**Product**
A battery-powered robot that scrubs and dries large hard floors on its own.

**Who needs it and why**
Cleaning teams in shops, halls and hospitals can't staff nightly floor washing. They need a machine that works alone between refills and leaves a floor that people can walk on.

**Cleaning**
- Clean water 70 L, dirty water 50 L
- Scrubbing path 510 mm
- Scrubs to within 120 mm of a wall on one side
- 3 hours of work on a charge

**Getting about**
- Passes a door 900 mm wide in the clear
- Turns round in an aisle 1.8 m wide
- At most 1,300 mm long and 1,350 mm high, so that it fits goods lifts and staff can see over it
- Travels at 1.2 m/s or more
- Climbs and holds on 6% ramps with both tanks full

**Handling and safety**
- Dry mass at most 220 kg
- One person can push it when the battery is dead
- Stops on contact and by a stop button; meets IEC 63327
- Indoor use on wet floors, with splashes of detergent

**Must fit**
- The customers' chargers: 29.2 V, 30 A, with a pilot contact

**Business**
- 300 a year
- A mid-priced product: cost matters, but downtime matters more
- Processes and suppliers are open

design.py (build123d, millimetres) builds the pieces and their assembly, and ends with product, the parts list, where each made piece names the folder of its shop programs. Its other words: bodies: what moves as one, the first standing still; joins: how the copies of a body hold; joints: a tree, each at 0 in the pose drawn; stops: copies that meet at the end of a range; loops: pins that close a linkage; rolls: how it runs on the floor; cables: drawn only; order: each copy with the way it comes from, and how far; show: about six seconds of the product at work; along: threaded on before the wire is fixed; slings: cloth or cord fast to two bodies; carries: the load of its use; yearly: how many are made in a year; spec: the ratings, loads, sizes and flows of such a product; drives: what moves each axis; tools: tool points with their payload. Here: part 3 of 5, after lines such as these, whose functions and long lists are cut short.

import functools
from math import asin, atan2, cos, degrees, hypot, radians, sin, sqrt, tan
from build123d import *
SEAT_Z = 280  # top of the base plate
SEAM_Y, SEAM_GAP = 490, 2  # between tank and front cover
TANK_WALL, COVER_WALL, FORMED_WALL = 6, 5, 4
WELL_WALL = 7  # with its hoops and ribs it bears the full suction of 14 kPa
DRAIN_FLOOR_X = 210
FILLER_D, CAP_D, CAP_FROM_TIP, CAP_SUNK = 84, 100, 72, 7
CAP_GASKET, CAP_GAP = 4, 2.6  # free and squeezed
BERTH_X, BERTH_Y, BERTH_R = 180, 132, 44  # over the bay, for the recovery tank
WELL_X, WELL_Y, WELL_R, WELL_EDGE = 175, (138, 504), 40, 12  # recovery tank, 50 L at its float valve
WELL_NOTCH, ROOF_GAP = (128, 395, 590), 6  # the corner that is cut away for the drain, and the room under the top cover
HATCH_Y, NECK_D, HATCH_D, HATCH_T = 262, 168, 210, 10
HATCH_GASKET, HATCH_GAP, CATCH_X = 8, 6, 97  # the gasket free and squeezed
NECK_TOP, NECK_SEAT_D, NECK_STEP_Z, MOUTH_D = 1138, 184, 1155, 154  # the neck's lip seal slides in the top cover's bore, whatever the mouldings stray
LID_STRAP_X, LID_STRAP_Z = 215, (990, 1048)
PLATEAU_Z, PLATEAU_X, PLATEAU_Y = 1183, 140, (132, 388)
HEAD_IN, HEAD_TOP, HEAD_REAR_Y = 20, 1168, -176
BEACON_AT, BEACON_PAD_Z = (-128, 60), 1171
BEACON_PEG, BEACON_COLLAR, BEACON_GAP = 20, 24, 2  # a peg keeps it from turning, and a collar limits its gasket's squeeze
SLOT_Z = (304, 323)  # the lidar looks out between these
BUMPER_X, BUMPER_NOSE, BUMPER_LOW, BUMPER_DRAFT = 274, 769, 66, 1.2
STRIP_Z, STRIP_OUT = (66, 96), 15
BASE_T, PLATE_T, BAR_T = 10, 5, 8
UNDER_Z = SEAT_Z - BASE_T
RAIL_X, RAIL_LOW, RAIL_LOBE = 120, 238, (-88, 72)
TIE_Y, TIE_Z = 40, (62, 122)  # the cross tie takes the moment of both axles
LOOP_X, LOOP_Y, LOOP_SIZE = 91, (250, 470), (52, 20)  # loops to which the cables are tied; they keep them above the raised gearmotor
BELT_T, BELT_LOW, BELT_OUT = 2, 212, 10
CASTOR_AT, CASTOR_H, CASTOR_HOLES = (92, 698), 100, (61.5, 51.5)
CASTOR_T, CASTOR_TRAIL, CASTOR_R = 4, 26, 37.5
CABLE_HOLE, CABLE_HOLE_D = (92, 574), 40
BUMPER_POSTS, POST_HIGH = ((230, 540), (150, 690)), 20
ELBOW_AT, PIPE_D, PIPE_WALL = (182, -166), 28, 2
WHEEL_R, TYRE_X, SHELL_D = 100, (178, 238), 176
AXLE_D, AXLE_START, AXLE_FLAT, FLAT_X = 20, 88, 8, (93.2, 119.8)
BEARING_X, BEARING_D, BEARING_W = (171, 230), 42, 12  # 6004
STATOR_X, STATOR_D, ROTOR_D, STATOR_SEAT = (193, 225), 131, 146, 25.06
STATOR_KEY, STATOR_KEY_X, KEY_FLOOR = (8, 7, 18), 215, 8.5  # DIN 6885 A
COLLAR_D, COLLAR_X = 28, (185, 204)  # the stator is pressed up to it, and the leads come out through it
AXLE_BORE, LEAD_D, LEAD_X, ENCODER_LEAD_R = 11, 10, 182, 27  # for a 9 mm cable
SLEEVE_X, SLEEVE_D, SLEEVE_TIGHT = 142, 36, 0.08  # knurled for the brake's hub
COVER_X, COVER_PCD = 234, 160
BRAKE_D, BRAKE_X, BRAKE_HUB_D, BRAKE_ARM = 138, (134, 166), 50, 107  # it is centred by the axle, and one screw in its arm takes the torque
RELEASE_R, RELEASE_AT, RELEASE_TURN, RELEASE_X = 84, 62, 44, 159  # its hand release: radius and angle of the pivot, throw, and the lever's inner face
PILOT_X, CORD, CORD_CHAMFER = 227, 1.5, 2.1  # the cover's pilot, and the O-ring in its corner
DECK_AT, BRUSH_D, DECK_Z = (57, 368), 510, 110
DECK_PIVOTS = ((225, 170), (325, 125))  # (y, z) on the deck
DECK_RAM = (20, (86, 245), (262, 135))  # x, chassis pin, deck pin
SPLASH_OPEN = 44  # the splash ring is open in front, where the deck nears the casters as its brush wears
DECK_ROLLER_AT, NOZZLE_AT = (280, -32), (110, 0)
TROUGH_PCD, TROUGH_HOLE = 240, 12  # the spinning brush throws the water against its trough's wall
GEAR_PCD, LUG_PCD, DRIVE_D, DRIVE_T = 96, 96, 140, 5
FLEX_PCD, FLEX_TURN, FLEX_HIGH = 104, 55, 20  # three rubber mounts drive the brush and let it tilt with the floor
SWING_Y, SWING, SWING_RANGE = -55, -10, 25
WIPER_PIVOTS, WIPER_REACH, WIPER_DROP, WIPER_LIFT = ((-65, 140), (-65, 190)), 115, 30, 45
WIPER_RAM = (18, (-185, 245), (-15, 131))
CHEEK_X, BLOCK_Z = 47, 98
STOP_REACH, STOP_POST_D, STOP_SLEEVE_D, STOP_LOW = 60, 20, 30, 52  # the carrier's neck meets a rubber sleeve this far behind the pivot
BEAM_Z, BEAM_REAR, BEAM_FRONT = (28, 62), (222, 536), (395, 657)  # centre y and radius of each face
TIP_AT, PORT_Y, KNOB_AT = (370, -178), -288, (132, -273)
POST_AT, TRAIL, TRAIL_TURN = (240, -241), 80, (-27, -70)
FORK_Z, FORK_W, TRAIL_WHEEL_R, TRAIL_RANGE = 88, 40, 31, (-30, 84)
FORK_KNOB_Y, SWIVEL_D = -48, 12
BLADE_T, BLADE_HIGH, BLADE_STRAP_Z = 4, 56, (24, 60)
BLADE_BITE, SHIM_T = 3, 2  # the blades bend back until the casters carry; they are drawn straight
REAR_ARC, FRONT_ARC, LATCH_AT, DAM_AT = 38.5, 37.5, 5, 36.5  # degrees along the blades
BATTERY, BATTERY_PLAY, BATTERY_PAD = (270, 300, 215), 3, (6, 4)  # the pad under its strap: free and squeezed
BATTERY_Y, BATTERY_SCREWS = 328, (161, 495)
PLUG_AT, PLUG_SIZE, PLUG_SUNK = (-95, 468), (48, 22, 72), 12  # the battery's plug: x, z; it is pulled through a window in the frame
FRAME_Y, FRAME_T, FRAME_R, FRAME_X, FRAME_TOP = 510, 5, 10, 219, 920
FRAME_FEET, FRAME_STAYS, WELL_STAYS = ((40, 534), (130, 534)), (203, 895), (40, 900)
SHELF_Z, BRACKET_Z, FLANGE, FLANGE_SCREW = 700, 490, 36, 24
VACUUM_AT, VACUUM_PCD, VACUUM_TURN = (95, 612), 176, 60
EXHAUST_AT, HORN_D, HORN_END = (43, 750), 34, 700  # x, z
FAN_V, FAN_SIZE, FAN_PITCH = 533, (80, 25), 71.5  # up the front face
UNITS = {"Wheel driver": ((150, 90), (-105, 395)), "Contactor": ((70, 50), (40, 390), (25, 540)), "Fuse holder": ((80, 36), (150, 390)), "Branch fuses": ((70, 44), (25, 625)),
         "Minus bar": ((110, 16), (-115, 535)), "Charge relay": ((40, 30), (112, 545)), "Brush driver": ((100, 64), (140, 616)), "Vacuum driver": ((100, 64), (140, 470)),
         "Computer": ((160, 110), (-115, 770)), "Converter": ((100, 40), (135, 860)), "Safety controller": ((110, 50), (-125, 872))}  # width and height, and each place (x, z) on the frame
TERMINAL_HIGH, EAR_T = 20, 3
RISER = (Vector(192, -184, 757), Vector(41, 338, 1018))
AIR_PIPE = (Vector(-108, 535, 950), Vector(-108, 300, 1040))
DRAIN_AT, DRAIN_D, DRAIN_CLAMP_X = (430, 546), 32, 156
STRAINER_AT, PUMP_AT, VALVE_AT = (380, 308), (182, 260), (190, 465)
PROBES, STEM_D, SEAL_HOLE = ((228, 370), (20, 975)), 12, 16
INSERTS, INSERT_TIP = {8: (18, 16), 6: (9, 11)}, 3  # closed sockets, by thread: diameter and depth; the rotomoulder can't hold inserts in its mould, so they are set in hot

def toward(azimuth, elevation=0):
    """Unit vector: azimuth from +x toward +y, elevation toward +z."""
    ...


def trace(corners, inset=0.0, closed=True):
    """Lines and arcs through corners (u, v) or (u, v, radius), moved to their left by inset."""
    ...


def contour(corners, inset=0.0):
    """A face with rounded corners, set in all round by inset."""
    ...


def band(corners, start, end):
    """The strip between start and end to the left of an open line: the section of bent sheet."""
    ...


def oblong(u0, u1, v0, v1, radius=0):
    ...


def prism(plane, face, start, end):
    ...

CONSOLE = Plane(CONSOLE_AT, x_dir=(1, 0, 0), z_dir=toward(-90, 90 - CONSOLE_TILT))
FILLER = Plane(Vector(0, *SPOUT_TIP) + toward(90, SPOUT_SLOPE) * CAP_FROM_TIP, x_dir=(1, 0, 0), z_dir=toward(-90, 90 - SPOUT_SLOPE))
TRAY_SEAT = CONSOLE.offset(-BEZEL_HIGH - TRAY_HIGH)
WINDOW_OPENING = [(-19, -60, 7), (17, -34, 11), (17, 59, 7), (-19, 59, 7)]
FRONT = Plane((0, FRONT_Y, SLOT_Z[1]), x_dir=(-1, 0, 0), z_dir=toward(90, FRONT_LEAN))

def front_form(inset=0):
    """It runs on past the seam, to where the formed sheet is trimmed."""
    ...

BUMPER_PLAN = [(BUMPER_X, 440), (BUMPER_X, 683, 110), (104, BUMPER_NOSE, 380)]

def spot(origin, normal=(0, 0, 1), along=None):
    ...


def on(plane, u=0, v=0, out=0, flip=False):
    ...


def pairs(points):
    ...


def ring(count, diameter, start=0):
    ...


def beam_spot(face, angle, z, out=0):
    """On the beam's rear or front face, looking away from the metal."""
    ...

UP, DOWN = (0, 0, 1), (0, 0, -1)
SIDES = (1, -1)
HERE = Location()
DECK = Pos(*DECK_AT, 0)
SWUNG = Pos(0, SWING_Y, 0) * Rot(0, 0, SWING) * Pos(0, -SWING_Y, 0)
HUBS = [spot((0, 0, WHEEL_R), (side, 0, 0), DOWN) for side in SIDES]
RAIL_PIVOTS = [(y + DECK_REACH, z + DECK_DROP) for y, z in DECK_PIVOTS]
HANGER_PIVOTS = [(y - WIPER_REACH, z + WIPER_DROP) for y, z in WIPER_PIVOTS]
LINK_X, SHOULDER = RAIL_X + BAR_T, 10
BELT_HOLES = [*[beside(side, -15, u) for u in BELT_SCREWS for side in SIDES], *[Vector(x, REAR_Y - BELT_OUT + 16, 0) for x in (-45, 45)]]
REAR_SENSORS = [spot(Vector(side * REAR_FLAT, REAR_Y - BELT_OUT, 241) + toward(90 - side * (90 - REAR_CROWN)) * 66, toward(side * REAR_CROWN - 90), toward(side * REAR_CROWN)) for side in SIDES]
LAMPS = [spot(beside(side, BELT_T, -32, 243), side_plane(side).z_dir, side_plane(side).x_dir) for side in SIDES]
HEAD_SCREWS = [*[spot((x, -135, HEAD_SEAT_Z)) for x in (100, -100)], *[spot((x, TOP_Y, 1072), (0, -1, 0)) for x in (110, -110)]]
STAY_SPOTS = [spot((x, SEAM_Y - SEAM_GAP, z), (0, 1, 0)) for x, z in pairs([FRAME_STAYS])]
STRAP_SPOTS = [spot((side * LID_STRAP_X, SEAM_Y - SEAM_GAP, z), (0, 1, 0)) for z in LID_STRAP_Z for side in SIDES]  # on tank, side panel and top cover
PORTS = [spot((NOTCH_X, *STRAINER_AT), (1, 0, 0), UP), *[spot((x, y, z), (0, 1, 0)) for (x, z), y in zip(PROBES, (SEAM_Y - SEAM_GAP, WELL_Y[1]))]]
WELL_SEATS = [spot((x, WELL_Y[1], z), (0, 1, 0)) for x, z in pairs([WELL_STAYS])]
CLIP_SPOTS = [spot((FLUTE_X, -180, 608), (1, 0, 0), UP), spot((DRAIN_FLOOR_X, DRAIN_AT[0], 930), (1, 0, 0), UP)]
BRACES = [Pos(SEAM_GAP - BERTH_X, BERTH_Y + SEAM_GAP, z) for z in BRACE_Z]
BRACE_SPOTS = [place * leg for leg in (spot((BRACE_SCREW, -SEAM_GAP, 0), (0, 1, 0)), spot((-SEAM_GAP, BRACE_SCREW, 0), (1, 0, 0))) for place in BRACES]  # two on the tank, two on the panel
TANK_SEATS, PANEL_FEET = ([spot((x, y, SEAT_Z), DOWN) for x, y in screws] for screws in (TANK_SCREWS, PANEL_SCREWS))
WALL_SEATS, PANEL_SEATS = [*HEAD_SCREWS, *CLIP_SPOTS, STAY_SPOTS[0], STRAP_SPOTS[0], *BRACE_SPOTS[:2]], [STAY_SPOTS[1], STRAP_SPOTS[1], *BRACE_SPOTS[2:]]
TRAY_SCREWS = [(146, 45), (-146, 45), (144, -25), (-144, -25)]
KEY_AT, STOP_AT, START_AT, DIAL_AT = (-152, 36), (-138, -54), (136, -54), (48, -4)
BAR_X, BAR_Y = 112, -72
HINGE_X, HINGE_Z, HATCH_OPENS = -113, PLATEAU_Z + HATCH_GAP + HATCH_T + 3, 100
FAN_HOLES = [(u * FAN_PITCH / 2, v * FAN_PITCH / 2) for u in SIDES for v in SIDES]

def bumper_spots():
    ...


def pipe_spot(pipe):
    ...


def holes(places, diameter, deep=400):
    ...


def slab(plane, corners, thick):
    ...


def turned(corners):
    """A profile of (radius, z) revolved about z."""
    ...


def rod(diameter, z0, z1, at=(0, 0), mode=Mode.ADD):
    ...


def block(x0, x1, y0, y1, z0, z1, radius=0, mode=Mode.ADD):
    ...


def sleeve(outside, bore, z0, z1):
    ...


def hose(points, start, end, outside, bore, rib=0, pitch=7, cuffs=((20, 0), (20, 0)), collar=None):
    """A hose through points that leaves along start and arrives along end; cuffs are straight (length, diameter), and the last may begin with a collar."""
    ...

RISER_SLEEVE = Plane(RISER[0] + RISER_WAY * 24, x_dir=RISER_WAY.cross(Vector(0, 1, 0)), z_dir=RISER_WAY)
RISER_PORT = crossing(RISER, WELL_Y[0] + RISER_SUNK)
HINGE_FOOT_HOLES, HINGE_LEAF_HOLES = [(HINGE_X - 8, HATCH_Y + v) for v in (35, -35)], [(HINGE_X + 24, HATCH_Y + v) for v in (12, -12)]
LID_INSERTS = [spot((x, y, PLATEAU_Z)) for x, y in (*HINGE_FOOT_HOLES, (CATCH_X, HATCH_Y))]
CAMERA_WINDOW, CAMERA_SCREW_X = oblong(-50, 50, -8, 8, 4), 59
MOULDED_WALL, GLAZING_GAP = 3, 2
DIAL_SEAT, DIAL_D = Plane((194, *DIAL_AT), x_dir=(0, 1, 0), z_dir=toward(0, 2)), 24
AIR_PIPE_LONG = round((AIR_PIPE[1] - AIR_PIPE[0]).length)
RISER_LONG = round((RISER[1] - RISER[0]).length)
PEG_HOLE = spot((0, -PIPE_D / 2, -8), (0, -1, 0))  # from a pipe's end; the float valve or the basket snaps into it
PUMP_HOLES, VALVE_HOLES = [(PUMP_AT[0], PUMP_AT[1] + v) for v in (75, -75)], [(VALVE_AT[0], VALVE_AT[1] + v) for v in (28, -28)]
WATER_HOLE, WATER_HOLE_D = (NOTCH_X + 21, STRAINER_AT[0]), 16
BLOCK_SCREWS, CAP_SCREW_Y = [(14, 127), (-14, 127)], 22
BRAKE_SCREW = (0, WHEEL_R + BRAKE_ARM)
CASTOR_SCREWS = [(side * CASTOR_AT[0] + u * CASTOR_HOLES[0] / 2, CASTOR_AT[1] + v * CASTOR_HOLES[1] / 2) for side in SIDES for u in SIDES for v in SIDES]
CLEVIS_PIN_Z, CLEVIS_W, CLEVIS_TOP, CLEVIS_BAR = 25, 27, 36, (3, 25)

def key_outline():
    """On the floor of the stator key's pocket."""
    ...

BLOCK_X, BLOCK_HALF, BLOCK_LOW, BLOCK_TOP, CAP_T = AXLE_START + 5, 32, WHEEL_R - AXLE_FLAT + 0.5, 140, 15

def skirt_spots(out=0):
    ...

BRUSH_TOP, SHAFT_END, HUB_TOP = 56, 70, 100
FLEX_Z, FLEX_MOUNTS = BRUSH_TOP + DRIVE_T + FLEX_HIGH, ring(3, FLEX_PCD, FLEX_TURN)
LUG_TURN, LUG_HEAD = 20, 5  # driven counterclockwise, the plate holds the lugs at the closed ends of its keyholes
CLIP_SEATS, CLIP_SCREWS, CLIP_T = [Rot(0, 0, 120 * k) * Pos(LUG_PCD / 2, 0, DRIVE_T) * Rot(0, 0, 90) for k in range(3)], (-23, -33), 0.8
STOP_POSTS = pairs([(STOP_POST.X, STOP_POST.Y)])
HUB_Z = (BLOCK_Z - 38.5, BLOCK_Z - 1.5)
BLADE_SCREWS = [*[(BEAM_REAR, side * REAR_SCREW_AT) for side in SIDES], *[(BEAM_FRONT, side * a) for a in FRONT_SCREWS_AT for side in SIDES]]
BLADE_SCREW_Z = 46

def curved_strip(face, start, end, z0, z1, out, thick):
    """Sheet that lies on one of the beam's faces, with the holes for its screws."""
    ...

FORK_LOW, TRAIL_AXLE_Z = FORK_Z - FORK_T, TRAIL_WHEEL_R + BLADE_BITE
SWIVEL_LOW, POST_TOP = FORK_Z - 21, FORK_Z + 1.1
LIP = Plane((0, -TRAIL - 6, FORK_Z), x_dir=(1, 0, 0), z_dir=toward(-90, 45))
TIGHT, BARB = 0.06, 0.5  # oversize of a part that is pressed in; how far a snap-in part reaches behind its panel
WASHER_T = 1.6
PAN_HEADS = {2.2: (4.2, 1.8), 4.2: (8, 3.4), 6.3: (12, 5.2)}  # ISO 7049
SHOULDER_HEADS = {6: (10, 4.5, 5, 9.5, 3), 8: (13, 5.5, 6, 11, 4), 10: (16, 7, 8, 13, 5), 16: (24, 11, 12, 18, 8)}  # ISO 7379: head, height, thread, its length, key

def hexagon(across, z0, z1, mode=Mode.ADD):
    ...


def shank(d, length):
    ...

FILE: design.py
@functools.cache
def make_tapping_screw(d, length):
    head, high = PAN_HEADS[d]
    with BuildPart() as screw:
        turned([(0, -length), (0.1 * d, -length), (d / 2, 0.8 * d - length), (d / 2, 0), (head / 2, 0), (head / 2, 0.55 * high), (0.33 * head, high), (0, high)])
        for u, v in ((0.25, 0.05), (0.05, 0.25)):
            block(-u * head, u * head, -v * head, v * head, 0.4 * high, high, mode=Mode.SUBTRACT)
    return screw.part


@functools.cache
def make_shoulder_screw(d, length):
    head, high, thread, thread_long, key = SHOULDER_HEADS[d]
    with BuildPart() as screw:
        r = d / 2 - 0.02
        turned([*shank(thread, length + thread_long)[:3], (thread / 2, -length), (r, -length), (r, 0), (head / 2, 0), (head / 2, high - 0.7), (head / 2 - 0.7, high), (0, high)])
        hexagon(key, 0.4 * high, high, Mode.SUBTRACT)
    return screw.part


def make_nut(across, bore, high):
    with BuildPart() as nut:
        hexagon(across, 0, high)
        holes([(0, 0)], bore)
    return nut.part


def make_lock_nut(across, bore, steel, high):
    with BuildPart() as nut:
        hexagon(across, 0, steel)
        turned([(0, steel), (0.47 * across, steel), (0.47 * across, high - 0.8), (0.4 * across, high), (0, high)])
        holes([(0, 0)], bore)
    return nut.part


def make_o_ring(bore, cord):
    with BuildPart() as o_ring:
        Torus((bore + cord) / 2, cord / 2)
    return o_ring.part


def snap_stem(hole, long, *walls):
    """A snap-in part's stem, from its tip up to the panel's face, with a barb behind each thickness of panel that it takes."""
    r = hole / 2 - 0.05
    barbs = [corner for wall in sorted(walls, reverse=True) for corner in ((r, -wall - 3), (hole / 2 + BARB, -wall - 0.5), (hole / 2 + BARB, -wall), (r, -wall))]
    return [(r - 0.5, -long), (r, 0.5 - long), *barbs, (r, 0)]


def make_ring(outside, bore, high):
    return sleeve(outside, bore, 0, high)


def make_race(outside, bore, seat):
    """One ring of a bearing, chamfered where it seats."""
    with BuildPart() as race:
        add(sleeve(outside, bore, 0, BEARING_W))
        chamfer([e for e in race.edges().filter_by(GeomType.CIRCLE) if abs(2 * e.radius - seat) < 0.01], 0.6)
    return race.part


def make_e_clip():
    with BuildPart() as clip:
        add(sleeve(14, 7, 0, 0.9))
        block(2, 8, -2.9, 2.9, 0, 1, mode=Mode.SUBTRACT)
    return clip.part


def make_bush(bore, length, flange):
    with BuildPart() as bush:
        turned([(bore / 2 + 0.04, 1 - length), (bore / 2 + 1 + TIGHT / 2, 1 - length), (bore / 2 + 1 + TIGHT / 2, 0), (flange / 2, 0), (flange / 2, 1), (bore / 2 + 0.04, 1)])
    return bush.part


def make_insert(d, outside, length, head):  # drawn without its knurl, which is 0.4 mm over the hole
    with BuildPart() as insert:
        rod(outside + TIGHT, -length, 0)
        if head:
            rod(outside + 4, 0, head)
        rod(d, 2 - length, head, mode=Mode.SUBTRACT)
    return insert.part

def make_tank_insert(d, collar):  # drawn without its knurl, which is 0.4 mm over the socket
    """It stops 1 mm short of its socket's floor, which leaves room for the melt."""
    outside, length = INSERTS[d]
    with BuildPart() as insert:
        turned([(0, 1 - length), ((outside + TIGHT) / 2, 1 - length, INSERT_TIP), ((outside + TIGHT) / 2, 0), (0, 0)])
        if collar:
            rod(outside + 4, 0, collar)
        rod(d, 2 - length, collar, mode=Mode.SUBTRACT)
    return insert.part


def make_grommet(hole, bore, wall):
    with BuildPart() as grommet:
        r = hole / 2
        turned([(bore / 2, -wall - 2), (r, -wall - 2), (r + 1, -wall), (r, -wall), (r, 0), (r + 3, 0), (r + 3, 2), (bore / 2, 2)])
    return grommet.part


def make_tyre():
    with BuildPart() as tyre:
        bore = SHELL_D / 2 + 0.03  # bonded on
        turned([(bore, TYRE_X[0]), (WHEEL_R, TYRE_X[0], 5), (WHEEL_R, TYRE_X[1], 5), (bore, TYRE_X[1])])
    return tyre.part


def make_stator():
    z0, z1 = STATOR_X
    with BuildPart() as stator:
        rod(STATOR_D, z0 + 3, z1 - 3)
        with PolarLocations(STATOR_D / 2, 24):
            with Locations((0, 0, (z0 + z1) / 2)):
                Box(8, 3, z1 - z0, mode=Mode.SUBTRACT)
        turned([(42, z0), (60, z0, 2), (60, z1, 2), (42, z1)])  # end windings
        rod(66, z0, z1)
        rod(80, z0, COLLAR_X[1], mode=Mode.SUBTRACT)  # room for the leads
        holes([(0, 0)], 25)
        holes([(-ENCODER_LEAD_R, 0)], 5)
        block(0, KEY_FLOOR + STATOR_KEY[1] + 0.3, -STATOR_KEY[0] / 2, STATOR_KEY[0] / 2, z0, z1, mode=Mode.SUBTRACT)
    return stator.part


def make_stator_key():
    with BuildPart() as key:
        extrude(key_outline(), STATOR_KEY[1], (1, 0, 0))
    return key.part


def make_rotor():
    with BuildPart() as rotor:
        add(sleeve(ROTOR_D - 0.06, STATOR_D + 1.4, *STATOR_X))
        with PolarLocations(STATOR_D / 2, 28):
            with Locations((0, 0, sum(STATOR_X) / 2)):
                Box(8, 1.5, 40, mode=Mode.SUBTRACT)
    return rotor.part


RELEASES = [Rot(0, 0, 180 + side * RELEASE_AT) * Pos(RELEASE_R, 0, RELEASE_X) for side in SIDES]
LEVER_W, PEG_D, PEG_R = 14, 5, 15.5


def make_brake():
    """A closed case. Its lever fits either boss, and its lead enters by the other."""
    (back, front), hub = BRAKE_X, BRAKE_HUB_D / 2 + 0.1
    with BuildPart() as brake:
        turned([(AXLE_D / 2 + 0.5, back), (BRAKE_D / 2, back, 2), (BRAKE_D / 2, front, 4), (32.5, front), (32.5, front - 8), (hub, front - 8), (hub, back + 6), (AXLE_D / 2 + 0.03, back + 6), (AXLE_D / 2 + 0.03, back + 0.5)])
        block(-BRAKE_ARM - 10, -50, -10, 10, back, back + 6, 9)
        rod(18, LINK_X, back + 6, (-BRAKE_ARM, 0))
        holes([(-BRAKE_ARM, 0)], 6.6)
        peg = RELEASE_TURN / 2 + degrees(asin((LEVER_W + PEG_D) / 2 / PEG_R))
        for boss in RELEASES:
            rod(38, back + 2, RELEASE_X - 0.2, tuple(boss.position)[:2])
            with Locations(boss * Pos(0, 0, 2)):
                Cylinder(5, 6)
                with PolarLocations(PEG_R, 2, -peg, 2 * peg, endpoint=True):
                    Cylinder(PEG_D / 2, 6)
    return brake.part


def make_release_lever():
    with BuildPart() as lever:
        block(-LEVER_W / 2, 76, -LEVER_W / 2, LEVER_W / 2, 0, 4, 6)
        rod(19, 0, 4)
        holes([(0, 0)], 10.06)
    return lever.part


def make_castor_plate():
    with BuildPart() as plate:
        block(-40, 40, -35, 35, -CASTOR_T, 0, 6)
        with GridLocations(*CASTOR_HOLES, 2, 2):
            Hole(4.1)
        turned([(0, -CASTOR_T), (0, -19), (8.5, -19), (8.5, -16.7), (6, -16.7), (6, -8.3), (22, -8.3), (20, -CASTOR_T)])  # race and king pin
    return plate.part


def make_swivel_fork():
    with BuildPart() as fork:
        extrude(Plane.XZ * band([(21.5, -80), (21.5, -13, 7), (-21.5, -13, 7), (-21.5, -80)], 0, 3.5), 50, both=True)
        extrude(Plane.YZ * contour([(25, -12), (-25, -12), (-CASTOR_TRAIL - 13, -73, 9), (7 - CASTOR_TRAIL, -73, 9), (25, -22)]), 25, both=True, mode=Mode.INTERSECT)
        turned([(6.1, -13), (23.5, -13), (22, -8.5), (6.1, -8.5)])
        rod(12.2, -17, -8, mode=Mode.SUBTRACT)
        with Locations(Location((0, -CASTOR_TRAIL, CASTOR_R - CASTOR_H), (0, 90, 0))):
            Cylinder(4, 47)
    return fork.part


def make_small_wheel(radius, tread, hub):
    with BuildPart() as wheel:
        half = [(4.12, hub / 2), (9, hub / 2), (9, tread / 2 - 4), (0.66 * radius, tread / 2 - 4), (0.7 * radius, tread / 2), (radius, tread / 2, 0.3 * tread)]
        turned([*half, *[(r, -z, *k) for r, z, *k in half[::-1]]])
    return wheel.part


def make_ram():
    """Screw actuator: rear pin along x at the origin, rod toward +z, motor beside it."""
    with BuildPart() as ram:
        extrude(Plane.YZ * contour([(-9, 20), (-9, -9, 8), (9, -9, 8), (9, 20)]), 10, both=True)
        block(-55, 18, -18, 18, 20, 50, 16)
        rod(30, 50, 142)
        rod(36, 50, 105, (-36, 0))
        rod(20.2, 52, 142, mode=Mode.SUBTRACT)
        holes([spot((0, 0, 0), (1, 0, 0))], 8.1, 11)
    return ram.part


def make_ram_rod():
    with BuildPart() as ram_rod:
        turned([(0, -122), (10, -122), (10, 7), (7, 10), (0, 10)])
        holes([spot((0, 0, 0), (1, 0, 0))], 8.1)
    return ram_rod.part


def make_gearmotor():
    with BuildPart() as motor:
        turned([(0, 150), (20.1, 150), (20.1, 130), (12.6, 130), (12.6, DECK_Z - 4), (24.9, DECK_Z - 4), (24.9, DECK_Z), (57, DECK_Z), (57, 185, 6), (36, 185), (34, 195), (0, 195)])
        with Locations(spot((-42, 0, 163), (0, 1, 0))):
            with Locations((0, 0, 5)):
                Cylinder(27, 100)
            with Locations((0, 0, 135)):
                Cylinder(48, 160)
            with Locations((0, 0, 62), (0, 0, 215)):
                Cylinder(50, 18)
        holes([(x, y, DECK_Z) for x, y in ring(4, GEAR_PCD, 45)], 8, 18)
    return motor.part


def make_gear_shaft():
    with BuildPart() as shaft:
        turned([(0, SHAFT_END), (9.5, SHAFT_END), (10, SHAFT_END + 0.5), (10, HUB_TOP), (12.5, HUB_TOP), (12.5, 130.05), (20, 130.05), (20, 149.95), (0, 149.95)])
        block(6.5, 11, -3, 3, 73, 98, mode=Mode.SUBTRACT)
        holes([(0, 0, SHAFT_END)], 8, 22)
    return shaft.part


def make_shaft_key():
    with BuildPart() as key:
        block(6.5, 12.5, -3, 3, 73, 98)
    return key.part


def make_brush_block():
    r = BRUSH_D / 2 - 8
    with BuildPart() as brush:
        turned([(30, 36), (r, 36), (r, 50, 3), (132, 50), (128, BRUSH_TOP + 6), (124, BRUSH_TOP + 6), (122, 46), (98, 46), (68, BRUSH_TOP), (30, BRUSH_TOP)])
        holes(ring(8, TROUGH_PCD), TROUGH_HOLE)
        for at in ring(3, LUG_PCD):
            rod(10, BRUSH_TOP, BRUSH_TOP + DRIVE_T + 0.2, at)
            rod(18, BRUSH_TOP + DRIVE_T + 0.2, BRUSH_TOP + DRIVE_T + 0.2 + LUG_HEAD, at)
    return brush.part


def make_bristles():
    tufts = [p for pair in zip(ring(72, BRUSH_D), ring(72, BRUSH_D - 20, 2.5)) for p in pair]
    with BuildPart() as bristles:
        slab(Plane.XY, tufts, 36)
        holes([(0, 0)], 260)
    return bristles.part


def make_nozzle():
    with BuildPart() as nozzle:
        turned([(3, -30), *snap_stem(10, 30, PLATE_T + 0.2), (9, 0), (9, 6), (5, 6), (5, 22), (3, 22)])
    return nozzle.part


def make_star_knob(across, d, stud):
    with BuildPart() as knob:
        with BuildSketch(Plane.XY.offset(0.28 * across)):
            Circle(across / 2)
            with PolarLocations(0.55 * across, 5):
                Circle(0.21 * across, mode=Mode.SUBTRACT)
            fillet(vertices(), 0.06 * across)
        extrude(amount=0.3 * across)
        chamfer(knob.edges().group_by(Axis.Z)[-1], 0.04 * across)
        turned([*shank(d, stud), (0.22 * across, 0), (0.25 * across, 0.3 * across), (0, 0.3 * across)])
    return knob.part


def make_latch():
    out = BLADE_T + 1.5
    with BuildPart() as latch:
        add(curved_strip(BEAM_REAR, LATCH_AT + 0.6, LATCH_AT + 5, 34, 52, out, 1.5))
        with Locations(beam_spot(BEAM_REAR, LATCH_AT + 2.8, 43, out)):
            with Locations((-8, 0, 6)):
                Box(12, 16, 10)
            with Locations(Location((10, 0, 10), (0, 7, 0))):
                Box(50, 14, 2)
            with Locations((-27, 0, 3)):
                Box(36, 10, 2)
        with Locations(beam_spot(BEAM_REAR, LATCH_AT - 2, 43, out) * Pos(1.9, 0, 1.5)):
            Box(2, 10, 5.6)
    return latch.part


def make_plate(wide, high, thick, radius):
    with BuildPart() as plate:
        block(-wide / 2, wide / 2, -high / 2, high / 2, 0, thick, radius)
    return plate.part


BATTERY_AT = Pos(0, BATTERY_Y, SEAT_Z + 2)
BATTERY_PLUG = spot((PLUG_AT[0], BATTERY_Y + BATTERY[1] / 2 - PLUG_SUNK, PLUG_AT[1]), (0, 1, 0), (1, 0, 0))


def plug_outline(grow=0.0):
    return contour(oblong(-PLUG_SIZE[0] / 2, PLUG_SIZE[0] / 2, -PLUG_SIZE[1] / 2, PLUG_SIZE[1] / 2, 5), -grow)


def make_battery():
    w, d, h = BATTERY
    with BuildPart() as battery:
        block(-w / 2, w / 2, -d / 2, d / 2, 0, h, 8)
        fillet(battery.edges().group_by(Axis.Z)[0], 4)
        add(prism(Plane(BATTERY_AT.inverse() * BATTERY_PLUG), plug_outline(), 0, PLUG_SUNK), mode=Mode.SUBTRACT)
    return battery.part


def make_battery_plug():
    with BuildPart() as plug:
        extrude(plug_outline(TIGHT / 2), PLUG_SIZE[2], UP)
        extrude(Plane.XY.offset(PLUG_SIZE[2] - 8) * plug_outline(4), 8, UP)  # grip
    return plug.part


def make_unit(name, deep, fins=0):
    """An electric unit with a mounting ear at each end, and its terminals along the lower edge."""
    wide, high = UNITS[name][0]
    with BuildPart() as unit:
        block(-wide / 2 - 14, wide / 2 + 14, -12, 12, 0, EAR_T, 4)
        block(-wide / 2, wide / 2, -high / 2, high / 2, 0, deep, 3)
        block(-wide / 2 + 4, wide / 2 - 4, -high / 2 - 12, -high / 2, 4, TERMINAL_HIGH)
        if fins:
            with Locations((0, 0, deep)), GridLocations((wide - 16) / fins, 0, fins, 1):
                Box(5, high, 12, mode=Mode.SUBTRACT)
        holes([(side * (wide / 2 + 7), 0) for side in SIDES], 5.5)
    return unit.part


VACUUM_Z = SHELF_Z + 20
HORN = spot((EXHAUST_AT[0], HORN_END, EXHAUST_AT[1]), (0, 1, 0))


def make_vacuum_motor():
    with BuildPart() as motor:
        turned([(0, -85), (40, -85, 6), (40, -45), (47, -45), (47, 0), (72.5, 0), (72.5, 74, 8), (14, 80), (14, 104), (12, 104), (12, 60), (0, 60)])
        for k in range(3):
            extrude(Rot(0, 0, VACUUM_TURN + 120 * k) * contour(oblong(60, VACUUM_PCD / 2 + 10, -11, 11, 8)), 2, UP)
        holes(ring(3, VACUUM_PCD, VACUUM_TURN), 6.6, 4)
        horn = Plane(Pos(-VACUUM_AT[0], -VACUUM_AT[1], -VACUUM_Z) * HORN)  # tangential outlet
        add(prism(horn, Face(Wire.make_circle(HORN_D / 2)), VACUUM_AT[1] - HORN_END, 0))
        add(prism(horn, Face(Wire.make_circle(HORN_D / 2 - 2)), -20, 0), mode=Mode.SUBTRACT)
    return motor.part


def make_muffler():
    """A closed boot on the outlet, as the front cover squeezes it round its grille."""
    with BuildPart() as cup:
        turned([(HORN_D / 2 - 1, -16), (30, -16), (30, 30), (24, 30), (24, 0), (HORN_D / 2 - 1, 0)])
        split(bisect_by=Plane(HORN.inverse() * on(FRONT, out=1.5 - FORMED_WALL)), keep=Keep.BOTTOM)
    return cup.part


def make_fan_frame():
    (side, deep), bore = FAN_SIZE, 76.4
    with BuildPart() as frame:
        for z in (0, deep - 4):
            block(-side / 2, side / 2, -side / 2, side / 2, z, z + 4, 3.5)
        rod(side - 0.4, 0, deep)
        rod(bore, 0, deep, mode=Mode.SUBTRACT)
        rod(35, 0, 3)
        with Locations((0, 0, 1.5)), PolarLocations(28, 4):
            Box(22, 4, 3)
        holes(FAN_HOLES, 4.3)
    return frame.part


def make_fan_rotor():
    with BuildPart() as rotor:
        rod(35, 3.05, FAN_SIZE[1] - 0.5)
        with PolarLocations(26, 7), Locations(Location((0, 0, 14), (50, 0, 0))):
            Box(20, 20, 1.2)
    return rotor.part


def make_catch_magnet():
    with BuildPart() as magnet:
        turned([*shank(4, 6), (8, 0), (8, 4.5), (0, 4.5)])
    return magnet.part


def make_glazing_cord():
    with BuildPart() as cord:
        extrude(contour(WINDOW_OPENING, -0.25), 3, DOWN)
        extrude(contour(WINDOW_OPENING, GLAZING_GAP + 0.25), 3, DOWN, mode=Mode.SUBTRACT)
    return cord.part


def make_neck_seal():
    """It grips the neck's rim, and its lip slides in the top cover's bore."""
    inner, outer, lip = NECK_D / 2 - WELL_WALL + 0.3, NECK_D / 2 - 0.3, NECK_SEAT_D / 2 + 1
    with BuildPart() as seal:
        turned([(inner - 2.3, -10), (inner, -10), (inner, 0), (outer, 0), (outer, -16), (outer + 3, -16), (outer + 3, -8), (lip, -11), (lip, -7), (outer + 3, 2), (inner - 2.3, 2)])
    return seal.part


def make_front_seal():
    """It is stuck round the inside of the front cover's edge, and presses on main tank and top cover."""
    edge = Plane.XZ.offset(-SEAM_Y - SEAM_GAP - 2)
    inside = (edge * contour(oblong(-400, 400, 200, 1200))).intersect(front_form(FORMED_WALL)).face().outer_wire()
    with BuildPart() as seal:
        extrude(Face(inside, [inside.offset_2d(-10)]).translate((0, 4, 0)), 12, (0, -1, 0))
        split(bisect_by=Plane.XY.offset(SLOT_Z[1] + 30))
    return seal.part


def make_flex_mount():
    with BuildPart() as mount:
        turned([*shank(8, DRIVE_T), (15, 0), (15, FLEX_HIGH), (4, FLEX_HIGH), (4, FLEX_HIGH - 8), (0, FLEX_HIGH - 8)])
    return mount.part


def make_buffer():
    with BuildPart() as buffer:
        turned([*shank(6, 18), (10, 0), (10, 20), (3, 20), (3, 13), (0, 13)])
    return buffer.part


def make_cage(pipe, across, slots, slot):
    """Its socket lies along +z on the pipe's end; the cage hangs plumb."""
    plumb = Plane((0, 0, 24), z_dir=Plane(pipe_spot(pipe)).to_local_coords(pipe[0] + Vector(0, 0, -1)))
    with BuildPart() as cage:
        rod(34, -14, 40)
        add(prism(plumb, Face(Wire.make_circle(16)), 0, 38))
        add(prism(plumb, Face(Wire.make_circle(across / 2)), 34, 114))
        rod(PIPE_D + 0.1, -14, 0, mode=Mode.SUBTRACT)
        with Locations(PEG_HOLE * Pos(0, 0, 0.3)):
            Cylinder(2, 2)
        rod(24, 0, 37, mode=Mode.SUBTRACT)
        add(prism(plumb, Face(Wire.make_circle(11.5)), 0, 40), mode=Mode.SUBTRACT)
        add(prism(plumb, Face(Wire.make_circle(across / 2 - 3)), 38, 111), mode=Mode.SUBTRACT)
        with Locations(plumb), PolarLocations(across / 2 - 1, slots), Locations((0, 0, 76)):
            Box(10, slot, 60, mode=Mode.SUBTRACT)
    return cage.part


def elbow(down, reach, heading):
    """A right-angled pipe that starts at the origin along z and ends along heading."""
    path = Wire([Plane((0, 0, 0), x_dir=heading, z_dir=Vector(heading).cross(Vector(0, 0, 1))) * e for e in trace([(0, 0), (0, down, 16), (reach, down)], 0, False)])
    sweep(Face(Wire.make_circle(PIPE_D / 2), [Wire.make_circle(11)]), path)


def make_upper_elbow():
    with BuildPart() as part:
        elbow(28, 40, (0, -1, 0))
        turned([(11, -BASE_T - 11), (14, -BASE_T - 11), (14, 0), (17.5, 0), (17.5, 4), (11, 4)])
    return part.part


def make_lower_elbow():
    with BuildPart() as part:
        elbow(-52, 36, (-1, 0, 0))
        turned([(11, 0), (17.5, 0), (17.5, 14), (14.02, 14), (14.02, 3), (11, 3)])
    return part.part


def make_pickup_hose():
    swung = lambda *point: (SWUNG * Pos(*point)).position
    points = [swung(0, PORT_Y, BEAM_Z[1] + 10), swung(4, PORT_Y, 158), swung(36, PORT_Y - 2, 190), swung(76, PORT_Y + 4, 176), (62, -268, 140),
              (92, -232, 128), (104, -196, 150), (112, -172, 186), (ELBOW_AT[0] - 18, ELBOW_AT[1], UNDER_Z - 66)]
    return hose(points, UP, (1, 0, 0), 36, PIPE_D, 2.2, 8, ((56, 44), (20, 0)))


def make_suction_hose():
    way, clip = (RISER[1] - RISER[0]).normalized(), CLIP_SPOTS[0] * Pos(0, 0, 28)
    points = [RISER[0] + way * 14, (200, -228, 712), (198, -210, 668), *[clip.position + Vector(0, 0, z) for z in (26, 9, -9, -26)], (200, -208, 510), (194, -256, 446), (190, -272, 380), (184, -250, 324),
              (ELBOW_AT[0], ELBOW_AT[1] - 22, SEAT_Z + 28)]
    return hose(points, -way, (0, 1, 0), 33, PIPE_D, 1.2, 8, ((16, 0), (20, 0)))


def make_drain_hose():
    (y, z), x = DRAIN_AT, (CLIP_SPOTS[1] * Pos(0, 0, 28)).position.X
    bend = x - DRAIN_FLOOR_X - 5
    points = [(DRAIN_CLAMP_X - 12, y, z), (x - 0.29 * bend, y, z + 0.29 * bend), (x, y, z + bend), (x, y, z + 2 * bend), (x + 3, y + 4, 660), (x + 2, y + 3, 740), (x, y, 985)]
    return hose(points, (1, 0, 0), UP, DRAIN_D, PIPE_D, 0.7, 7, ((x - bend - DRAIN_CLAMP_X + 12, 0), (158, 34)), (37, 39))


def make_drain_clamp():
    """Round the hose on the z axis; its worm lies toward +x."""
    r = DRAIN_D / 2
    with BuildPart() as clamp:
        add(sleeve(DRAIN_D + 0.8, DRAIN_D - 0.6, -4.5, 4.5))
        with Locations(Location((r + 6, 0, 0), (90, 0, 0))):
            Box(12, 12, 16)
            Cylinder(4, 28)
    return clamp.part


def make_drain_cap():
    with BuildPart() as cap:
        turned([(16.2, -22), (21, -22), (21, -8), (25, -6), (25, 42, 3), (0, 42), (0, 36), (21, 36), (21, 4), (12, 4), (12, 0), (16.2, 0)])
    return cap.part


def make_air_hose():
    way = (AIR_PIPE[1] - AIR_PIPE[0]).normalized()
    points = [(*VACUUM_AT, VACUUM_Z + 84), (VACUUM_AT[0] - 22, VACUUM_AT[1] + 3, 880), (-5, VACUUM_AT[1] + 6, 914), (AIR_PIPE[0].X + 26, VACUUM_AT[1] - 14, 926), AIR_PIPE[0] + way * 16]
    return hose(points, UP, way, 35, PIPE_D, 2, 9, ((22, 0), (18, 0)))


def make_hose_clip():
    with BuildPart() as clip:
        with BuildSketch(Plane.YZ):
            with Locations((0, 26)):
                Circle(20.5)
            with Locations((0, 6)):
                Rectangle(20, 12)
            with Locations((0, 26)):
                Circle(17, mode=Mode.SUBTRACT)
            with Locations((0, 46)):
                Rectangle(24, 20, mode=Mode.SUBTRACT)
        extrude(amount=11, both=True)
        rod(11.5, 4, 14, mode=Mode.SUBTRACT)
        holes([(0, 0, 0)], 6.6, 5)
    return clip.part


def make_strainer():
    with BuildPart() as strainer:
        with Locations(Location((0, 0, 19), (0, 90, 0))):
            Cylinder(16, 50)
        rod(18, 0, 8)
        turned([(0, -16), *snap_stem(STEM_D, 16, TANK_WALL + 4), (0, 0)])
        rod(8, -16, 20, mode=Mode.SUBTRACT)
        with Locations(Location((0, 0, 19), (0, 90, 0))):
            Cylinder(13, 44, mode=Mode.SUBTRACT)
        with Locations(Location((-24, 0, 19), (0, 90, 0))):
            Cylinder(4, 7)
            Cylinder(2.5, 8, mode=Mode.SUBTRACT)
        with Locations(Location((-12, -26, 19), (90, 0, 0))):  # drain tap
            Cylinder(7, 24)
        rod(10, 19, 36, (-12, -30))
    return strainer.part


def make_pump():
    with BuildPart() as pump:
        block(-22, 22, -84, 84, 0, 3, 6)
        block(-25, 25, 20, 64, 2, 54, 6)
        with Locations(Location((0, -20, 27), (90, 0, 0))):
            Cylinder(24.5, 84)
        holes([(0, v) for v in (75, -75)], 5.5, 4)
    return pump.part


def make_water_valve():
    with BuildPart() as valve:
        block(-12, 12, -36, 36, 0, 3, 4)
        block(-15, 15, -18, 18, 2, 26, 3)
        rod(28, 26, 56)
        holes([(0, v) for v in (28, -28)], 5.5, 4)
    return valve.part


def make_probe(length):
    with BuildPart() as probe:
        turned([(0, -length), *snap_stem(STEM_D, length, TANK_WALL + 4), (10, 0), (10, 8), (4, 8), (4, 14), (0, 14)])
    return probe.part


def make_lidar():
    with BuildPart() as lidar:
        block(-56, 56, -9, 9, 0, 3, 6)
        turned([(0, 0), (38, 0), (38, 24), (35, 25), (35, 42, 3), (0, 42)])
        holes(ring(2, 96), 5.5, 4)
    return lidar.part


def make_depth_camera():
    with BuildPart() as camera:
        block(-68, 68, -11, 11, 0, 2, 10)
        block(-49.6, 49.6, -7.6, 7.6, -20, 0, 4)
        block(-44, 44, -5, 5, 1.2, 2, 4, Mode.SUBTRACT)
        for x in (-34, -8, 14, 34):
            rod(7, 1, 1.8, (x, 0))
        holes([(side * CAMERA_SCREW_X, 0) for side in SIDES], 2.4)
    return camera.part


def make_round_sensor(body, face, wall):
    with BuildPart() as sensor:
        turned([(0, -18), *snap_stem(body, 18, wall + 0.4), (face / 2, 0), (face / 2 - 1, 2), (0.3 * face, 2), (0.3 * face, 0.5), (0.2 * face, 0.5), (0, 1.5)])
    return sensor.part


def make_twin_sensor():
    with BuildPart() as sensor:
        block(-21, 21, -14, 14, 0, 3, 13)
        turned([(0, -20), *snap_stem(20, 20, FORMED_WALL + 0.4, 9 + BELT_T + 0.3), (0, 0)])
        for x in (-9, 9):
            add(Pos(x, 0, 0) * sleeve(15, 9, 1.5, 3), mode=Mode.SUBTRACT)
    return sensor.part


def make_marker_lamp():
    with BuildPart() as lamp:
        block(-23, 23, -13, 13, 0, 4, 12)
        fillet(lamp.edges().group_by(Axis.Z)[-1], 2.5)
        turned([(0, -12), *snap_stem(10, 12, BELT_T + 0.3), (0, 0)])
    return lamp.part


def make_beacon_base():
    with BuildPart() as base:
        turned([(0, -16), (8, -16), (8, -BEACON_GAP), (BEACON_COLLAR / 2, -BEACON_GAP), (BEACON_COLLAR / 2, 0), (31, 0), (30, 10), (26.5, 10), (26.2, 14), (0, 14)])
        rod(4, -6, 0, (BEACON_PEG, 0))
    return base.part


def make_beacon_lens():
    with BuildPart() as lens:
        turned([(0, 35), (25.5, 35), (26.5, 10), (29, 10), (29, 20), (28, 21), (27.5, 37, 2), (0, 37)])
    return lens.part


def make_switch_body(collar, high, deep):
    with BuildPart() as body:
        turned([(0, -deep), (7, -deep), (7, -14), (8, -14), (8, 0), (collar / 2, 0), (collar / 2, high - 1), (collar / 2 - 1, high), (5, high), (5, high - 8), (0, high - 8)])
    return body.part


def make_switch_head(across, stem, high, z):
    with BuildPart() as head:
        turned([(0, z - 8), (5, z - 8), (5, z), (stem / 2, z), (stem / 2, z + 0.4 * high), (across / 2, z + 0.45 * high), (across / 2, z + 0.85 * high), (0.35 * across, z + high), (0, z + high)])
    return head.part


def make_key():
    with BuildPart() as key:
        rod(10, 2, 10)
        rod(22, 10, 14)
        extrude(Plane.XZ * contour([(-6, 13), (6, 13), (15, 22, 4), (15, 36, 9), (-15, 36, 9), (-15, 22, 4)]), 3, both=True)
    return key.part


def make_dial_body():
    with BuildPart() as body:
        turned([(0, -16), *snap_stem(DIAL_D, 16, MOULDED_WALL + 0.3), (15, 0), (15, 2), (3, 2), (3, 12), (0, 12)])
    return body.part


def make_dial_knob():
    with BuildPart() as knob:
        turned([(16, 1), (20, 1), (19, 13, 4), (0, 15), (0, 12), (3, 12), (3, 4), (16, 4)])
    return knob.part


def make_display():
    with BuildPart() as display:
        block(-110, 110, -80, 76, -8, 0, 3)
        block(-90, 90, -60, 60, -22, -8, 3)
    return display.part


def make_inlet():
    with BuildPart() as inlet:
        block(-36, 36, -48, 48, 0, 6, 8)
        rod(35.6, -26, 0)
        rod(28, -14, 6, mode=Mode.SUBTRACT)
        holes([(0, v, 0) for v in (38, -38)], 4, 5.5)
    return inlet.part


def make_flap():
    with BuildPart() as flap:
        block(-41, 41, -54, 54, 0.3, 8, 13)
        chamfer(flap.edges().group_by(Axis.Z)[-1], 1.5)
        block(-36, 36, -48, 48, 0, 6, 8, Mode.SUBTRACT)
    return flap.part


def make_bumper_strip():
    low, high = STRIP_Z
    out = lambda z: (SLOT_Z[0] - z) * tan(radians(BUMPER_DRAFT))
    right = [(x - 4, y - 4, *r) for x, y, *r in BUMPER_PLAN]
    line = [(right[0][0], 566), *right[1:]]
    path = Wire(trace([*line, *[(-x, y, *r) for x, y, *r in line[::-1]]], 0, False))
    with BuildPart() as strip:
        section = contour([(out(low), low), (out(low) + STRIP_OUT, low, 11), (out(low) + STRIP_OUT, high, 11), (out(high), high)])
        sweep(Plane((*line[0], 0), x_dir=(1, 0, 0), z_dir=(0, -1, 0)) * section, path)
    return strip.part


def make_hinge_foot():
    """Its pin lies along y through the origin."""
    low, stop = PLATEAU_Z - HINGE_Z, toward(HATCH_OPENS)
    with BuildPart() as foot:
        block(-14, 4, -42, 42, low, low + 3, 3)
        extrude(Plane.XZ * contour([(-9, low + 1), (4, low + 1), (4, 4, 3.5), (-9, 4)]), 26, both=True)
        block(-5, 5, -20.2, 20.2, -5, 5, mode=Mode.SUBTRACT)
        extrude(Plane.XZ * contour([(-9, 0), (-5.5, 0), (5 * stop.X, 5 * stop.Y), (9 * stop.X, 9 * stop.Y), (-9, 6)]), 26, both=True)  # stop
        with Locations(Rot(90, 0, 0)):
            Cylinder(1.5, 44)
        holes([(x - HINGE_X, y - HATCH_Y, low) for x, y in HINGE_FOOT_HOLES], 4.5, 4)
    return foot.part


def make_hinge_leaf():
    with BuildPart() as leaf:
        block(0, 32, -20, 20, -3, 0)
        with Locations(Rot(90, 0, 0)):
            Cylinder(3.5, 40)
            Cylinder(1.53, 40, mode=Mode.SUBTRACT)
        holes([(x - HINGE_X, y - HATCH_Y, 0) for x, y in HINGE_LEAF_HOLES], 4.5, 4)
    return leaf.part


# ---- Where each copy stands ----
def upright(x):
    """For a plate drawn as (y, z), its first face at x."""
    return Location(Plane.YZ.offset(x))


def across(x, thick=BAR_T):
    """The right and the left copy of such a plate, from x outward."""
    return [upright(x), upright(-x - thick)]


def outward(x, points, way=1):
    return [spot((side * x, y, z), (side * way, 0, 0)) for y, z in points for side in SIDES]


def links(x, fixed, moving):
    return [place * Pos(*a) * Rot(0, 0, degrees(atan2(b[1] - a[1], b[0] - a[0]))) for a, b in zip(fixed, moving) for place in across(x)]


def ram_spot(ram, end):
    x, *pins = ram
    return spot((x, *pins[end]), Vector(0, *pins[1]) - Vector(0, *pins[0]), (1, 0, 0))


def on_hubs(*offsets):
    return [hub * offset for hub in HUBS for offset in offsets or [HERE]]


RAM_PINS = [Vector(ram[0], *pin) for ram in (DECK_RAM, WIPER_RAM) for pin in ram[1:]]
FORKS = [SWUNG * Pos(x, y) * Rot(0, 0, turn) for (x, y), turn in zip(pairs([POST_AT]), TRAIL_TURN)]
CASTORS = [Pos(x, y, CASTOR_H) for x, y in pairs([CASTOR_AT])]
ROLLERS = [*[SWUNG * Pos(x, y, BEAM_Z[1]) for x, y in pairs([TIP_AT])], DECK * Pos(*DECK_ROLLER_AT, DECK_Z)]
SKIRT_SPOTS = skirt_spots(BLADE_T + 2)
DIAL = Location(CONSOLE) * Location(DIAL_SEAT)
SWITCHES = [on(CONSOLE, *at) for at in (KEY_AT, STOP_AT, START_AT)]
BEACON = Pos(*BEACON_AT, BEACON_PAD_Z + BEACON_GAP)
FILL_CAP = on(FILLER, out=CAP_GAP - CAP_SUNK)
LUG_CLIPS = [DECK * Pos(0, 0, BRUSH_TOP) * seat for seat in CLIP_SEATS]
PIVOTS = [*outward(LINK_X + SHOULDER, [*RAIL_PIVOTS, *DECK_PIVOTS]), *outward(CHEEK_X + SHOULDER, [*HANGER_PIVOTS, *WIPER_PIVOTS])]
FLOAT_LUGS = [Pos(pin) * upright(x) for pin in RAM_PINS[1::2] for x in (-CLEVIS_W / 2, CLEVIS_W / 2 - CLEVIS_BAR[0])]
LEVERS = [hub * boss * Rot(0, 0, side * RELEASE_TURN / 2) for hub, boss, side in zip(HUBS, RELEASES, SIDES)]
WELL_COLLAR = FRAME_Y - WELL_Y[1]
CAMERA_HUB = on(CONSOLE, 50, 0, -25, True)
POSTS = [SWUNG * Pos(x, y) for x, y in pairs([POST_AT])]
HINGE = Pos(HINGE_X, HATCH_Y, HINGE_Z)
FLIP = Rot(180, 0, 0)
TRAY = Location(TRAY_SEAT)

PLACES = {
    "Base plate": [HERE], "Rail": across(RAIL_X), "Hanger": across(CHEEK_X - BAR_T), "Castor bridge": [HERE],
    "Cross tie": [Location(Plane.XZ.offset(-TIE_Y - BAR_T))], "Cable loop": [Pos(x, y, UNDER_Z - LOOP_SIZE[1]) for x, y in pairs([(LOOP_X, y) for y in LOOP_Y])],
    "Clevis": [Pos(pin) * FLIP * Pos(0, 0, -CLEVIS_PIN_Z) for pin in RAM_PINS[::2]],
    "Deck float lug": FLOAT_LUGS[:2], "Float lug": FLOAT_LUGS[2:], "Slot bush": FLOAT_LUGS,
    "Clevis pin": [spot(pin - Vector(CLEVIS_W / 2 + 0.2, 0, 0), (-1, 0, 0)) for pin in RAM_PINS],
    "Pin clip": [spot(pin + Vector(CLEVIS_W / 2 + 1.12, 0, 0), (-1, 0, 0), (0, 0, 1 - 2 * (k % 2 == 1))) for k, pin in enumerate(RAM_PINS)],
    "Right belt": [HERE], "Left belt": [HERE], "Rear belt": [HERE], "Belt screw": [spot((p.X, p.Y, UNDER_Z - BELT_T), DOWN) for p in BELT_HOLES],

    "Marker lamp": LAMPS, "Sensor pod": REAR_SENSORS, "Twin sensor": [*[place * Pos(0, 0, 9) for place in REAR_SENSORS], *bumper_spots()],
    "Castor plate": CASTORS, "Swivel fork": CASTORS, "Castor wheel": [place * Pos(0, -CASTOR_TRAIL, CASTOR_R - CASTOR_H) * Rot(0, 90, 0) for place in CASTORS],
    "Castor screw": [spot((x, y, CASTOR_H - CASTOR_T), DOWN) for x, y in CASTOR_SCREWS],
    "Floor grommet": [Pos(x, y, SEAT_Z) for x, y in pairs([CABLE_HOLE])], "Hose grommet": [Pos(*WATER_HOLE, SEAT_Z)],

    "Axle": on_hubs(), "Wheel shell": on_hubs(), "Wheel cover": on_hubs(), "Tyre": on_hubs(), "Stator": on_hubs(), "Rotor": on_hubs(),
    "Bearing inner": on_hubs(*[Pos(0, 0, x) for x in BEARING_X]), "Bearing outer": on_hubs(*[Pos(0, 0, x) for x in BEARING_X]),
    "Shaft seal": on_hubs(Pos(0, 0, SLEEVE_X)), "Encoder board": on_hubs(Pos(0, 0, STATOR_X[1])), "Encoder ring": on_hubs(Pos(0, 0, BEARING_X[1] - 1.5)),
    "Stator key": on_hubs(), "Lead seal": on_hubs(Pos(0, 0, AXLE_START)), "Cover seal": on_hubs(Pos(0, 0, COVER_X - CORD / 2)),
    "Cover screw": on_hubs(*[Pos(x, y, COVER_X + 4) for x, y in ring(8, COVER_PCD, 22.5)]),
    "Brake": on_hubs(), "Release lever": LEVERS, "Brake hub": on_hubs(Pos(0, 0, SLEEVE_X + 1)), "Brake seal": on_hubs(Pos(0, 0, BRAKE_X[1] - 8)), "Brake screw": outward(BRAKE_X[0] + 6, [BRAKE_SCREW]),
    "Axle block": across(BLOCK_X, RAIL_X - BLOCK_X), "Block screw": outward(LINK_X, BLOCK_SCREWS),
    "Axle cap": [Pos(side * (BLOCK_X + RAIL_X) / 2, 0, WHEEL_R - AXLE_FLAT - CAP_T) for side in SIDES],
    "Clamp screw": [spot((x, y, WHEEL_R - AXLE_FLAT - CAP_T), DOWN) for x, y in pairs([((BLOCK_X + RAIL_X) / 2, way * CAP_SCREW_Y) for way in SIDES])],

    "Deck link": links(LINK_X + 0.5, RAIL_PIVOTS, DECK_PIVOTS), "Wiper link": links(CHEEK_X + 0.5, HANGER_PIVOTS, WIPER_PIVOTS),
    "Link bush": [*outward(LINK_X + 8.5, [*RAIL_PIVOTS, *DECK_PIVOTS]), *outward(CHEEK_X + 8.5, [*HANGER_PIVOTS, *WIPER_PIVOTS])],
    "Pivot screw": PIVOTS, "Jam nut": [ROLLERS[2] * Pos(0, 0, -PLATE_T) * FLIP],
    "Actuator": [ram_spot(DECK_RAM, 0), ram_spot(WIPER_RAM, 0)], "Actuator rod": [ram_spot(DECK_RAM, 1), ram_spot(WIPER_RAM, 1)],

    "Deck plate": [DECK], "Splash ring": [DECK * Rot(0, 0, 90 + SPLASH_OPEN / 2)], "Deck lug": across(RAIL_X),
    **{f"{side} {part}": [DECK] for side in ("Right", "Left") for part in ("skirt rail", "skirt", "skirt strap")},
    "Skirt screw": [DECK * spot((side * p.position.X, p.position.Y, p.position.Z), (side * p.z_axis.direction.X, p.z_axis.direction.Y, 0)) for side in SIDES for p in SKIRT_SPOTS],
    "Gearmotor": [DECK], "Gear shaft": [DECK], "Shaft key": [DECK], "Gear screw": [DECK * spot((x, y, DECK_Z - PLATE_T), DOWN) for x, y in ring(4, GEAR_PCD, 45)],
    "Brush hub": [DECK], "Drive plate": [DECK * Pos(0, 0, BRUSH_TOP)], "Hub washer": [DECK * Pos(0, 0, SHAFT_END - 2.5)], "Hub screw": [DECK * spot((0, 0, SHAFT_END - 2.5), DOWN)],
    "Drive flange": [DECK * Pos(0, 0, FLEX_Z)], "Flex mount": [DECK * Pos(*at, FLEX_Z - FLEX_HIGH) for at in FLEX_MOUNTS], "Flex screw": [DECK * Pos(*at, FLEX_Z + DRIVE_T) for at in FLEX_MOUNTS],
    "Lug clip": LUG_CLIPS, "Lug screw": [place * Pos(u, 0, CLIP_T) for place in LUG_CLIPS for u in CLIP_SCREWS],
    "Brush": [DECK], "Bristles": [DECK], "Nozzle": [DECK * Pos(*NOZZLE_AT, DECK_Z)],
    "Roller": ROLLERS, "Roller screw": [place * Pos(0, 0, 30) for place in ROLLERS],

    "Lift floor": [HERE], "Lift cheek": across(CHEEK_X - BAR_T), "Swing screw": [spot((0, SWING_Y, BLOCK_Z - 40), DOWN)], "Swing nut": [Pos(0, SWING_Y, BLOCK_Z + BAR_T)],
    **{name: [Pos(*at, STOP_LOW) for at in STOP_POSTS] for name in ("Stop post", "Stop sleeve")},
    "End dam": [SWUNG * beam_spot(BEAM_REAR, side * DAM_AT, BEAM_Z[0], 0.5) * Rot(0, 90, 0) for side in SIDES],
    "Carrier": [SWUNG], "Swing hub": [Pos(0, SWING_Y)], "Swing bush": [spot((0, SWING_Y, HUB_Z[0]), DOWN), Pos(0, SWING_Y, HUB_Z[1])],
    **{name: [SWUNG] for name in ("Beam", "Rear blade", "Front blade", "Front strap", "Left strap", "Right strap", "Latch")},
    "Blade screw": [SWUNG * beam_spot(face, angle, BLADE_SCREW_Z, BLADE_T + 1.5) for face, angle in BLADE_SCREWS],
    "Spigot": [SWUNG * Pos(0, PORT_Y)], "Beam knob": [SWUNG * Pos(x, y, BEAM_Z[1] + PLATE_T) for x, y in pairs([KNOB_AT])],
    "Castor post": POSTS, "Post washer": [place * Pos(0, 0, z) for z in (BEAM_Z[1], POST_TOP, POST_TOP + SHIM_T) for place in POSTS],  # a washer moved under the post makes up for worn blades
    "Fork hub": FORKS, "Fork bush": [place * end for place in FORKS for end in (spot((0, 0, SWIVEL_LOW), DOWN), Pos(0, 0, FORK_Z))],
    "Fork knob": [place * Pos(0, FORK_KNOB_Y, FORK_Z) for place in FORKS], "Fork nut": [place * spot((0, FORK_KNOB_Y, FORK_LOW), DOWN) for place in FORKS],
    "Post knob": [place * Pos(0, 0, POST_TOP + 2 * SHIM_T) for place in POSTS], "Castor fork": FORKS, "Reflector": [place * on(LIP, 0, -14) for place in FORKS],
    "Trail wheel": [place * Pos(0, -TRAIL, TRAIL_AXLE_Z) * Rot(0, 90, 0) for place in FORKS],
    "Trail axle": [place * spot((FORK_W / 2, -TRAIL, TRAIL_AXLE_Z), (1, 0, 0)) for place in FORKS],
    "Trail nut": [place * spot((-FORK_W / 2, -TRAIL, TRAIL_AXLE_Z), (-1, 0, 0)) for place in FORKS],

    **{name: [HERE] for name in ("Main tank", "Side panel", "Recovery tank", "Top cover", "Front seal", "Pickup hose", "Suction hose", "Drain hose", "Air hose")},
    **{name: [place * Pos(0, 0, out) for place in TANK_SEATS + PANEL_FEET] for name, out in (("Tank insert", 0), ("Tank washer", BASE_T), ("Tank screw", BASE_T + 4))},
    "Panel brace": BRACES, "Brace screw": [place * Pos(0, 0, SEAM_GAP + 2) for place in BRACE_SPOTS],
    "Wall insert": WALL_SEATS + PANEL_SEATS, "Strap insert": STRAP_SPOTS[2:], "Lid insert": LID_INSERTS, "Head insert": [TRAY * Pos(u, v) for u, v in TRAY_SCREWS],
    "Well insert": WELL_SEATS, "Well screw": [place * Pos(0, 0, WELL_COLLAR + FRAME_T + WASHER_T) for place in WELL_SEATS],
    "Riser pipe": [pipe_spot(RISER)], "Air pipe": [pipe_spot(AIR_PIPE)], "Drain pipe": [spot((WELL_NOTCH[0] - WELL_WALL - 3, *DRAIN_AT), (1, 0, 0))],
    "Riser sleeve": [Location(RISER_SLEEVE)], "Drain sleeve": [spot((BERTH_X - 3, *DRAIN_AT), (1, 0, 0))], "Riser seal": [RISER_PORT], "Neck seal": [Pos(0, HATCH_Y, NECK_TOP)],
    "Float valve": [pipe_spot(AIR_PIPE) * Pos(0, 0, AIR_PIPE_LONG)], "Debris basket": [pipe_spot(RISER) * Pos(0, 0, RISER_LONG)],
    "Drain clamp": [spot((DRAIN_CLAMP_X, *DRAIN_AT), (1, 0, 0), DOWN)],
    "Upper elbow": [Pos(*ELBOW_AT, SEAT_Z)], "Lower elbow": [Pos(*ELBOW_AT, UNDER_Z - 14)],
    "Hose clip": [place * Pos(0, 0, SEAM_GAP) for place in CLIP_SPOTS], "Clip screw": [place * Pos(0, 0, SEAM_GAP + 4) for place in CLIP_SPOTS],
    "Drain cap": [Pos(DRAIN_FLOOR_X + 28, CLIP_SPOTS[1].position.Y, 985)], "Fill cap": [FILL_CAP], "Cap gasket": [FILL_CAP * Pos(0, 0, -CAP_GASKET)],
    "Pump": [Pos(*PUMP_AT, UNDER_Z) * Rot(0, 180, 0)], "Water valve": [Pos(*VALVE_AT, UNDER_Z) * Rot(0, 180, 0)],
    "Pump screw": [spot((x, y, UNDER_Z - 3), DOWN) for x, y in PUMP_HOLES + VALVE_HOLES],
    "Tank seal": PORTS[:2], "Well seal": PORTS[2:], **{name: [place * Pos(0, 0, 2)] for name, place in zip(("Strainer", "Clean probe", "Dirty probe"), PORTS)},
    "Lid strap": [spot((side * LID_STRAP_X, SEAM_Y, sum(LID_STRAP_Z) / 2), (0, 1, 0), UP) for side in SIDES], "Lid screw": [place * Pos(0, 0, SEAM_GAP + 3) for place in STRAP_SPOTS],
    "Catch magnet": LID_INSERTS[2:], "Strike": [LID_INSERTS[2] * Pos(0, 0, HATCH_GAP - 1.5)],
    "Hatch": [Pos(0, HATCH_Y, PLATEAU_Z + HATCH_GAP)], "Hatch gasket": [Pos(0, HATCH_Y, PLATEAU_Z + HATCH_GAP - HATCH_GASKET)], "Hinge foot": [HINGE], "Hinge leaf": [HINGE],
    "Hinge screw": [place * Pos(0, 0, 3) for place in LID_INSERTS[:2]], "Leaf screw": [Pos(x, y, HINGE_Z) for x, y in HINGE_LEAF_HOLES],

    "Battery tray": [Pos(0, 0, SEAT_Z)], "Battery": [BATTERY_AT], "Battery strap": [Pos(0, 0, SEAT_Z + 2)], "Strap screw": [Pos(0, y, SEAT_Z + 4) for y in BATTERY_SCREWS],
    "Battery pad": [BATTERY_AT * Pos(0, 0, BATTERY[2] + BATTERY_PAD[1] - BATTERY_PAD[0])], "Battery plug": [BATTERY_PLUG],
    **{name: [HERE] for name in ("Front frame", "Cover bracket", "Vacuum shelf", "Front cover", "Bumper housing", "Bumper strip", "Head")},
    "Foot screw": [Pos(x, y, SEAT_Z + FRAME_T) for x, y in pairs(FRAME_FEET)],
    "Spacer": [*[place * Pos(0, 0, SEAM_GAP) for place in STAY_SPOTS], *[Pos(x, y, SEAT_Z) for x, y in pairs(BUMPER_POSTS)]],
    "Spacer screw": [*[place * Pos(0, 0, SEAM_GAP + POST_HIGH + FRAME_T) for place in STAY_SPOTS], *[Pos(x, y, SLOT_Z[0] + WASHER_T) for x, y in pairs(BUMPER_POSTS)]],
    "Cover washer": [*[Pos(x, y, SLOT_Z[0]) for x, y in pairs(BUMPER_POSTS)], *[place * Pos(0, 0, SEAM_GAP + COVER_WALL) for place in HEAD_SCREWS], *[TRAY * Pos(u, v, 3) for u, v in TRAY_SCREWS],
                     *[Pos(side * BAR_X, BAR_Y, HEAD_TOP - COVER_WALL) * FLIP for side in SIDES], *[place * Pos(0, 0, WELL_COLLAR + FRAME_T) for place in WELL_SEATS]],
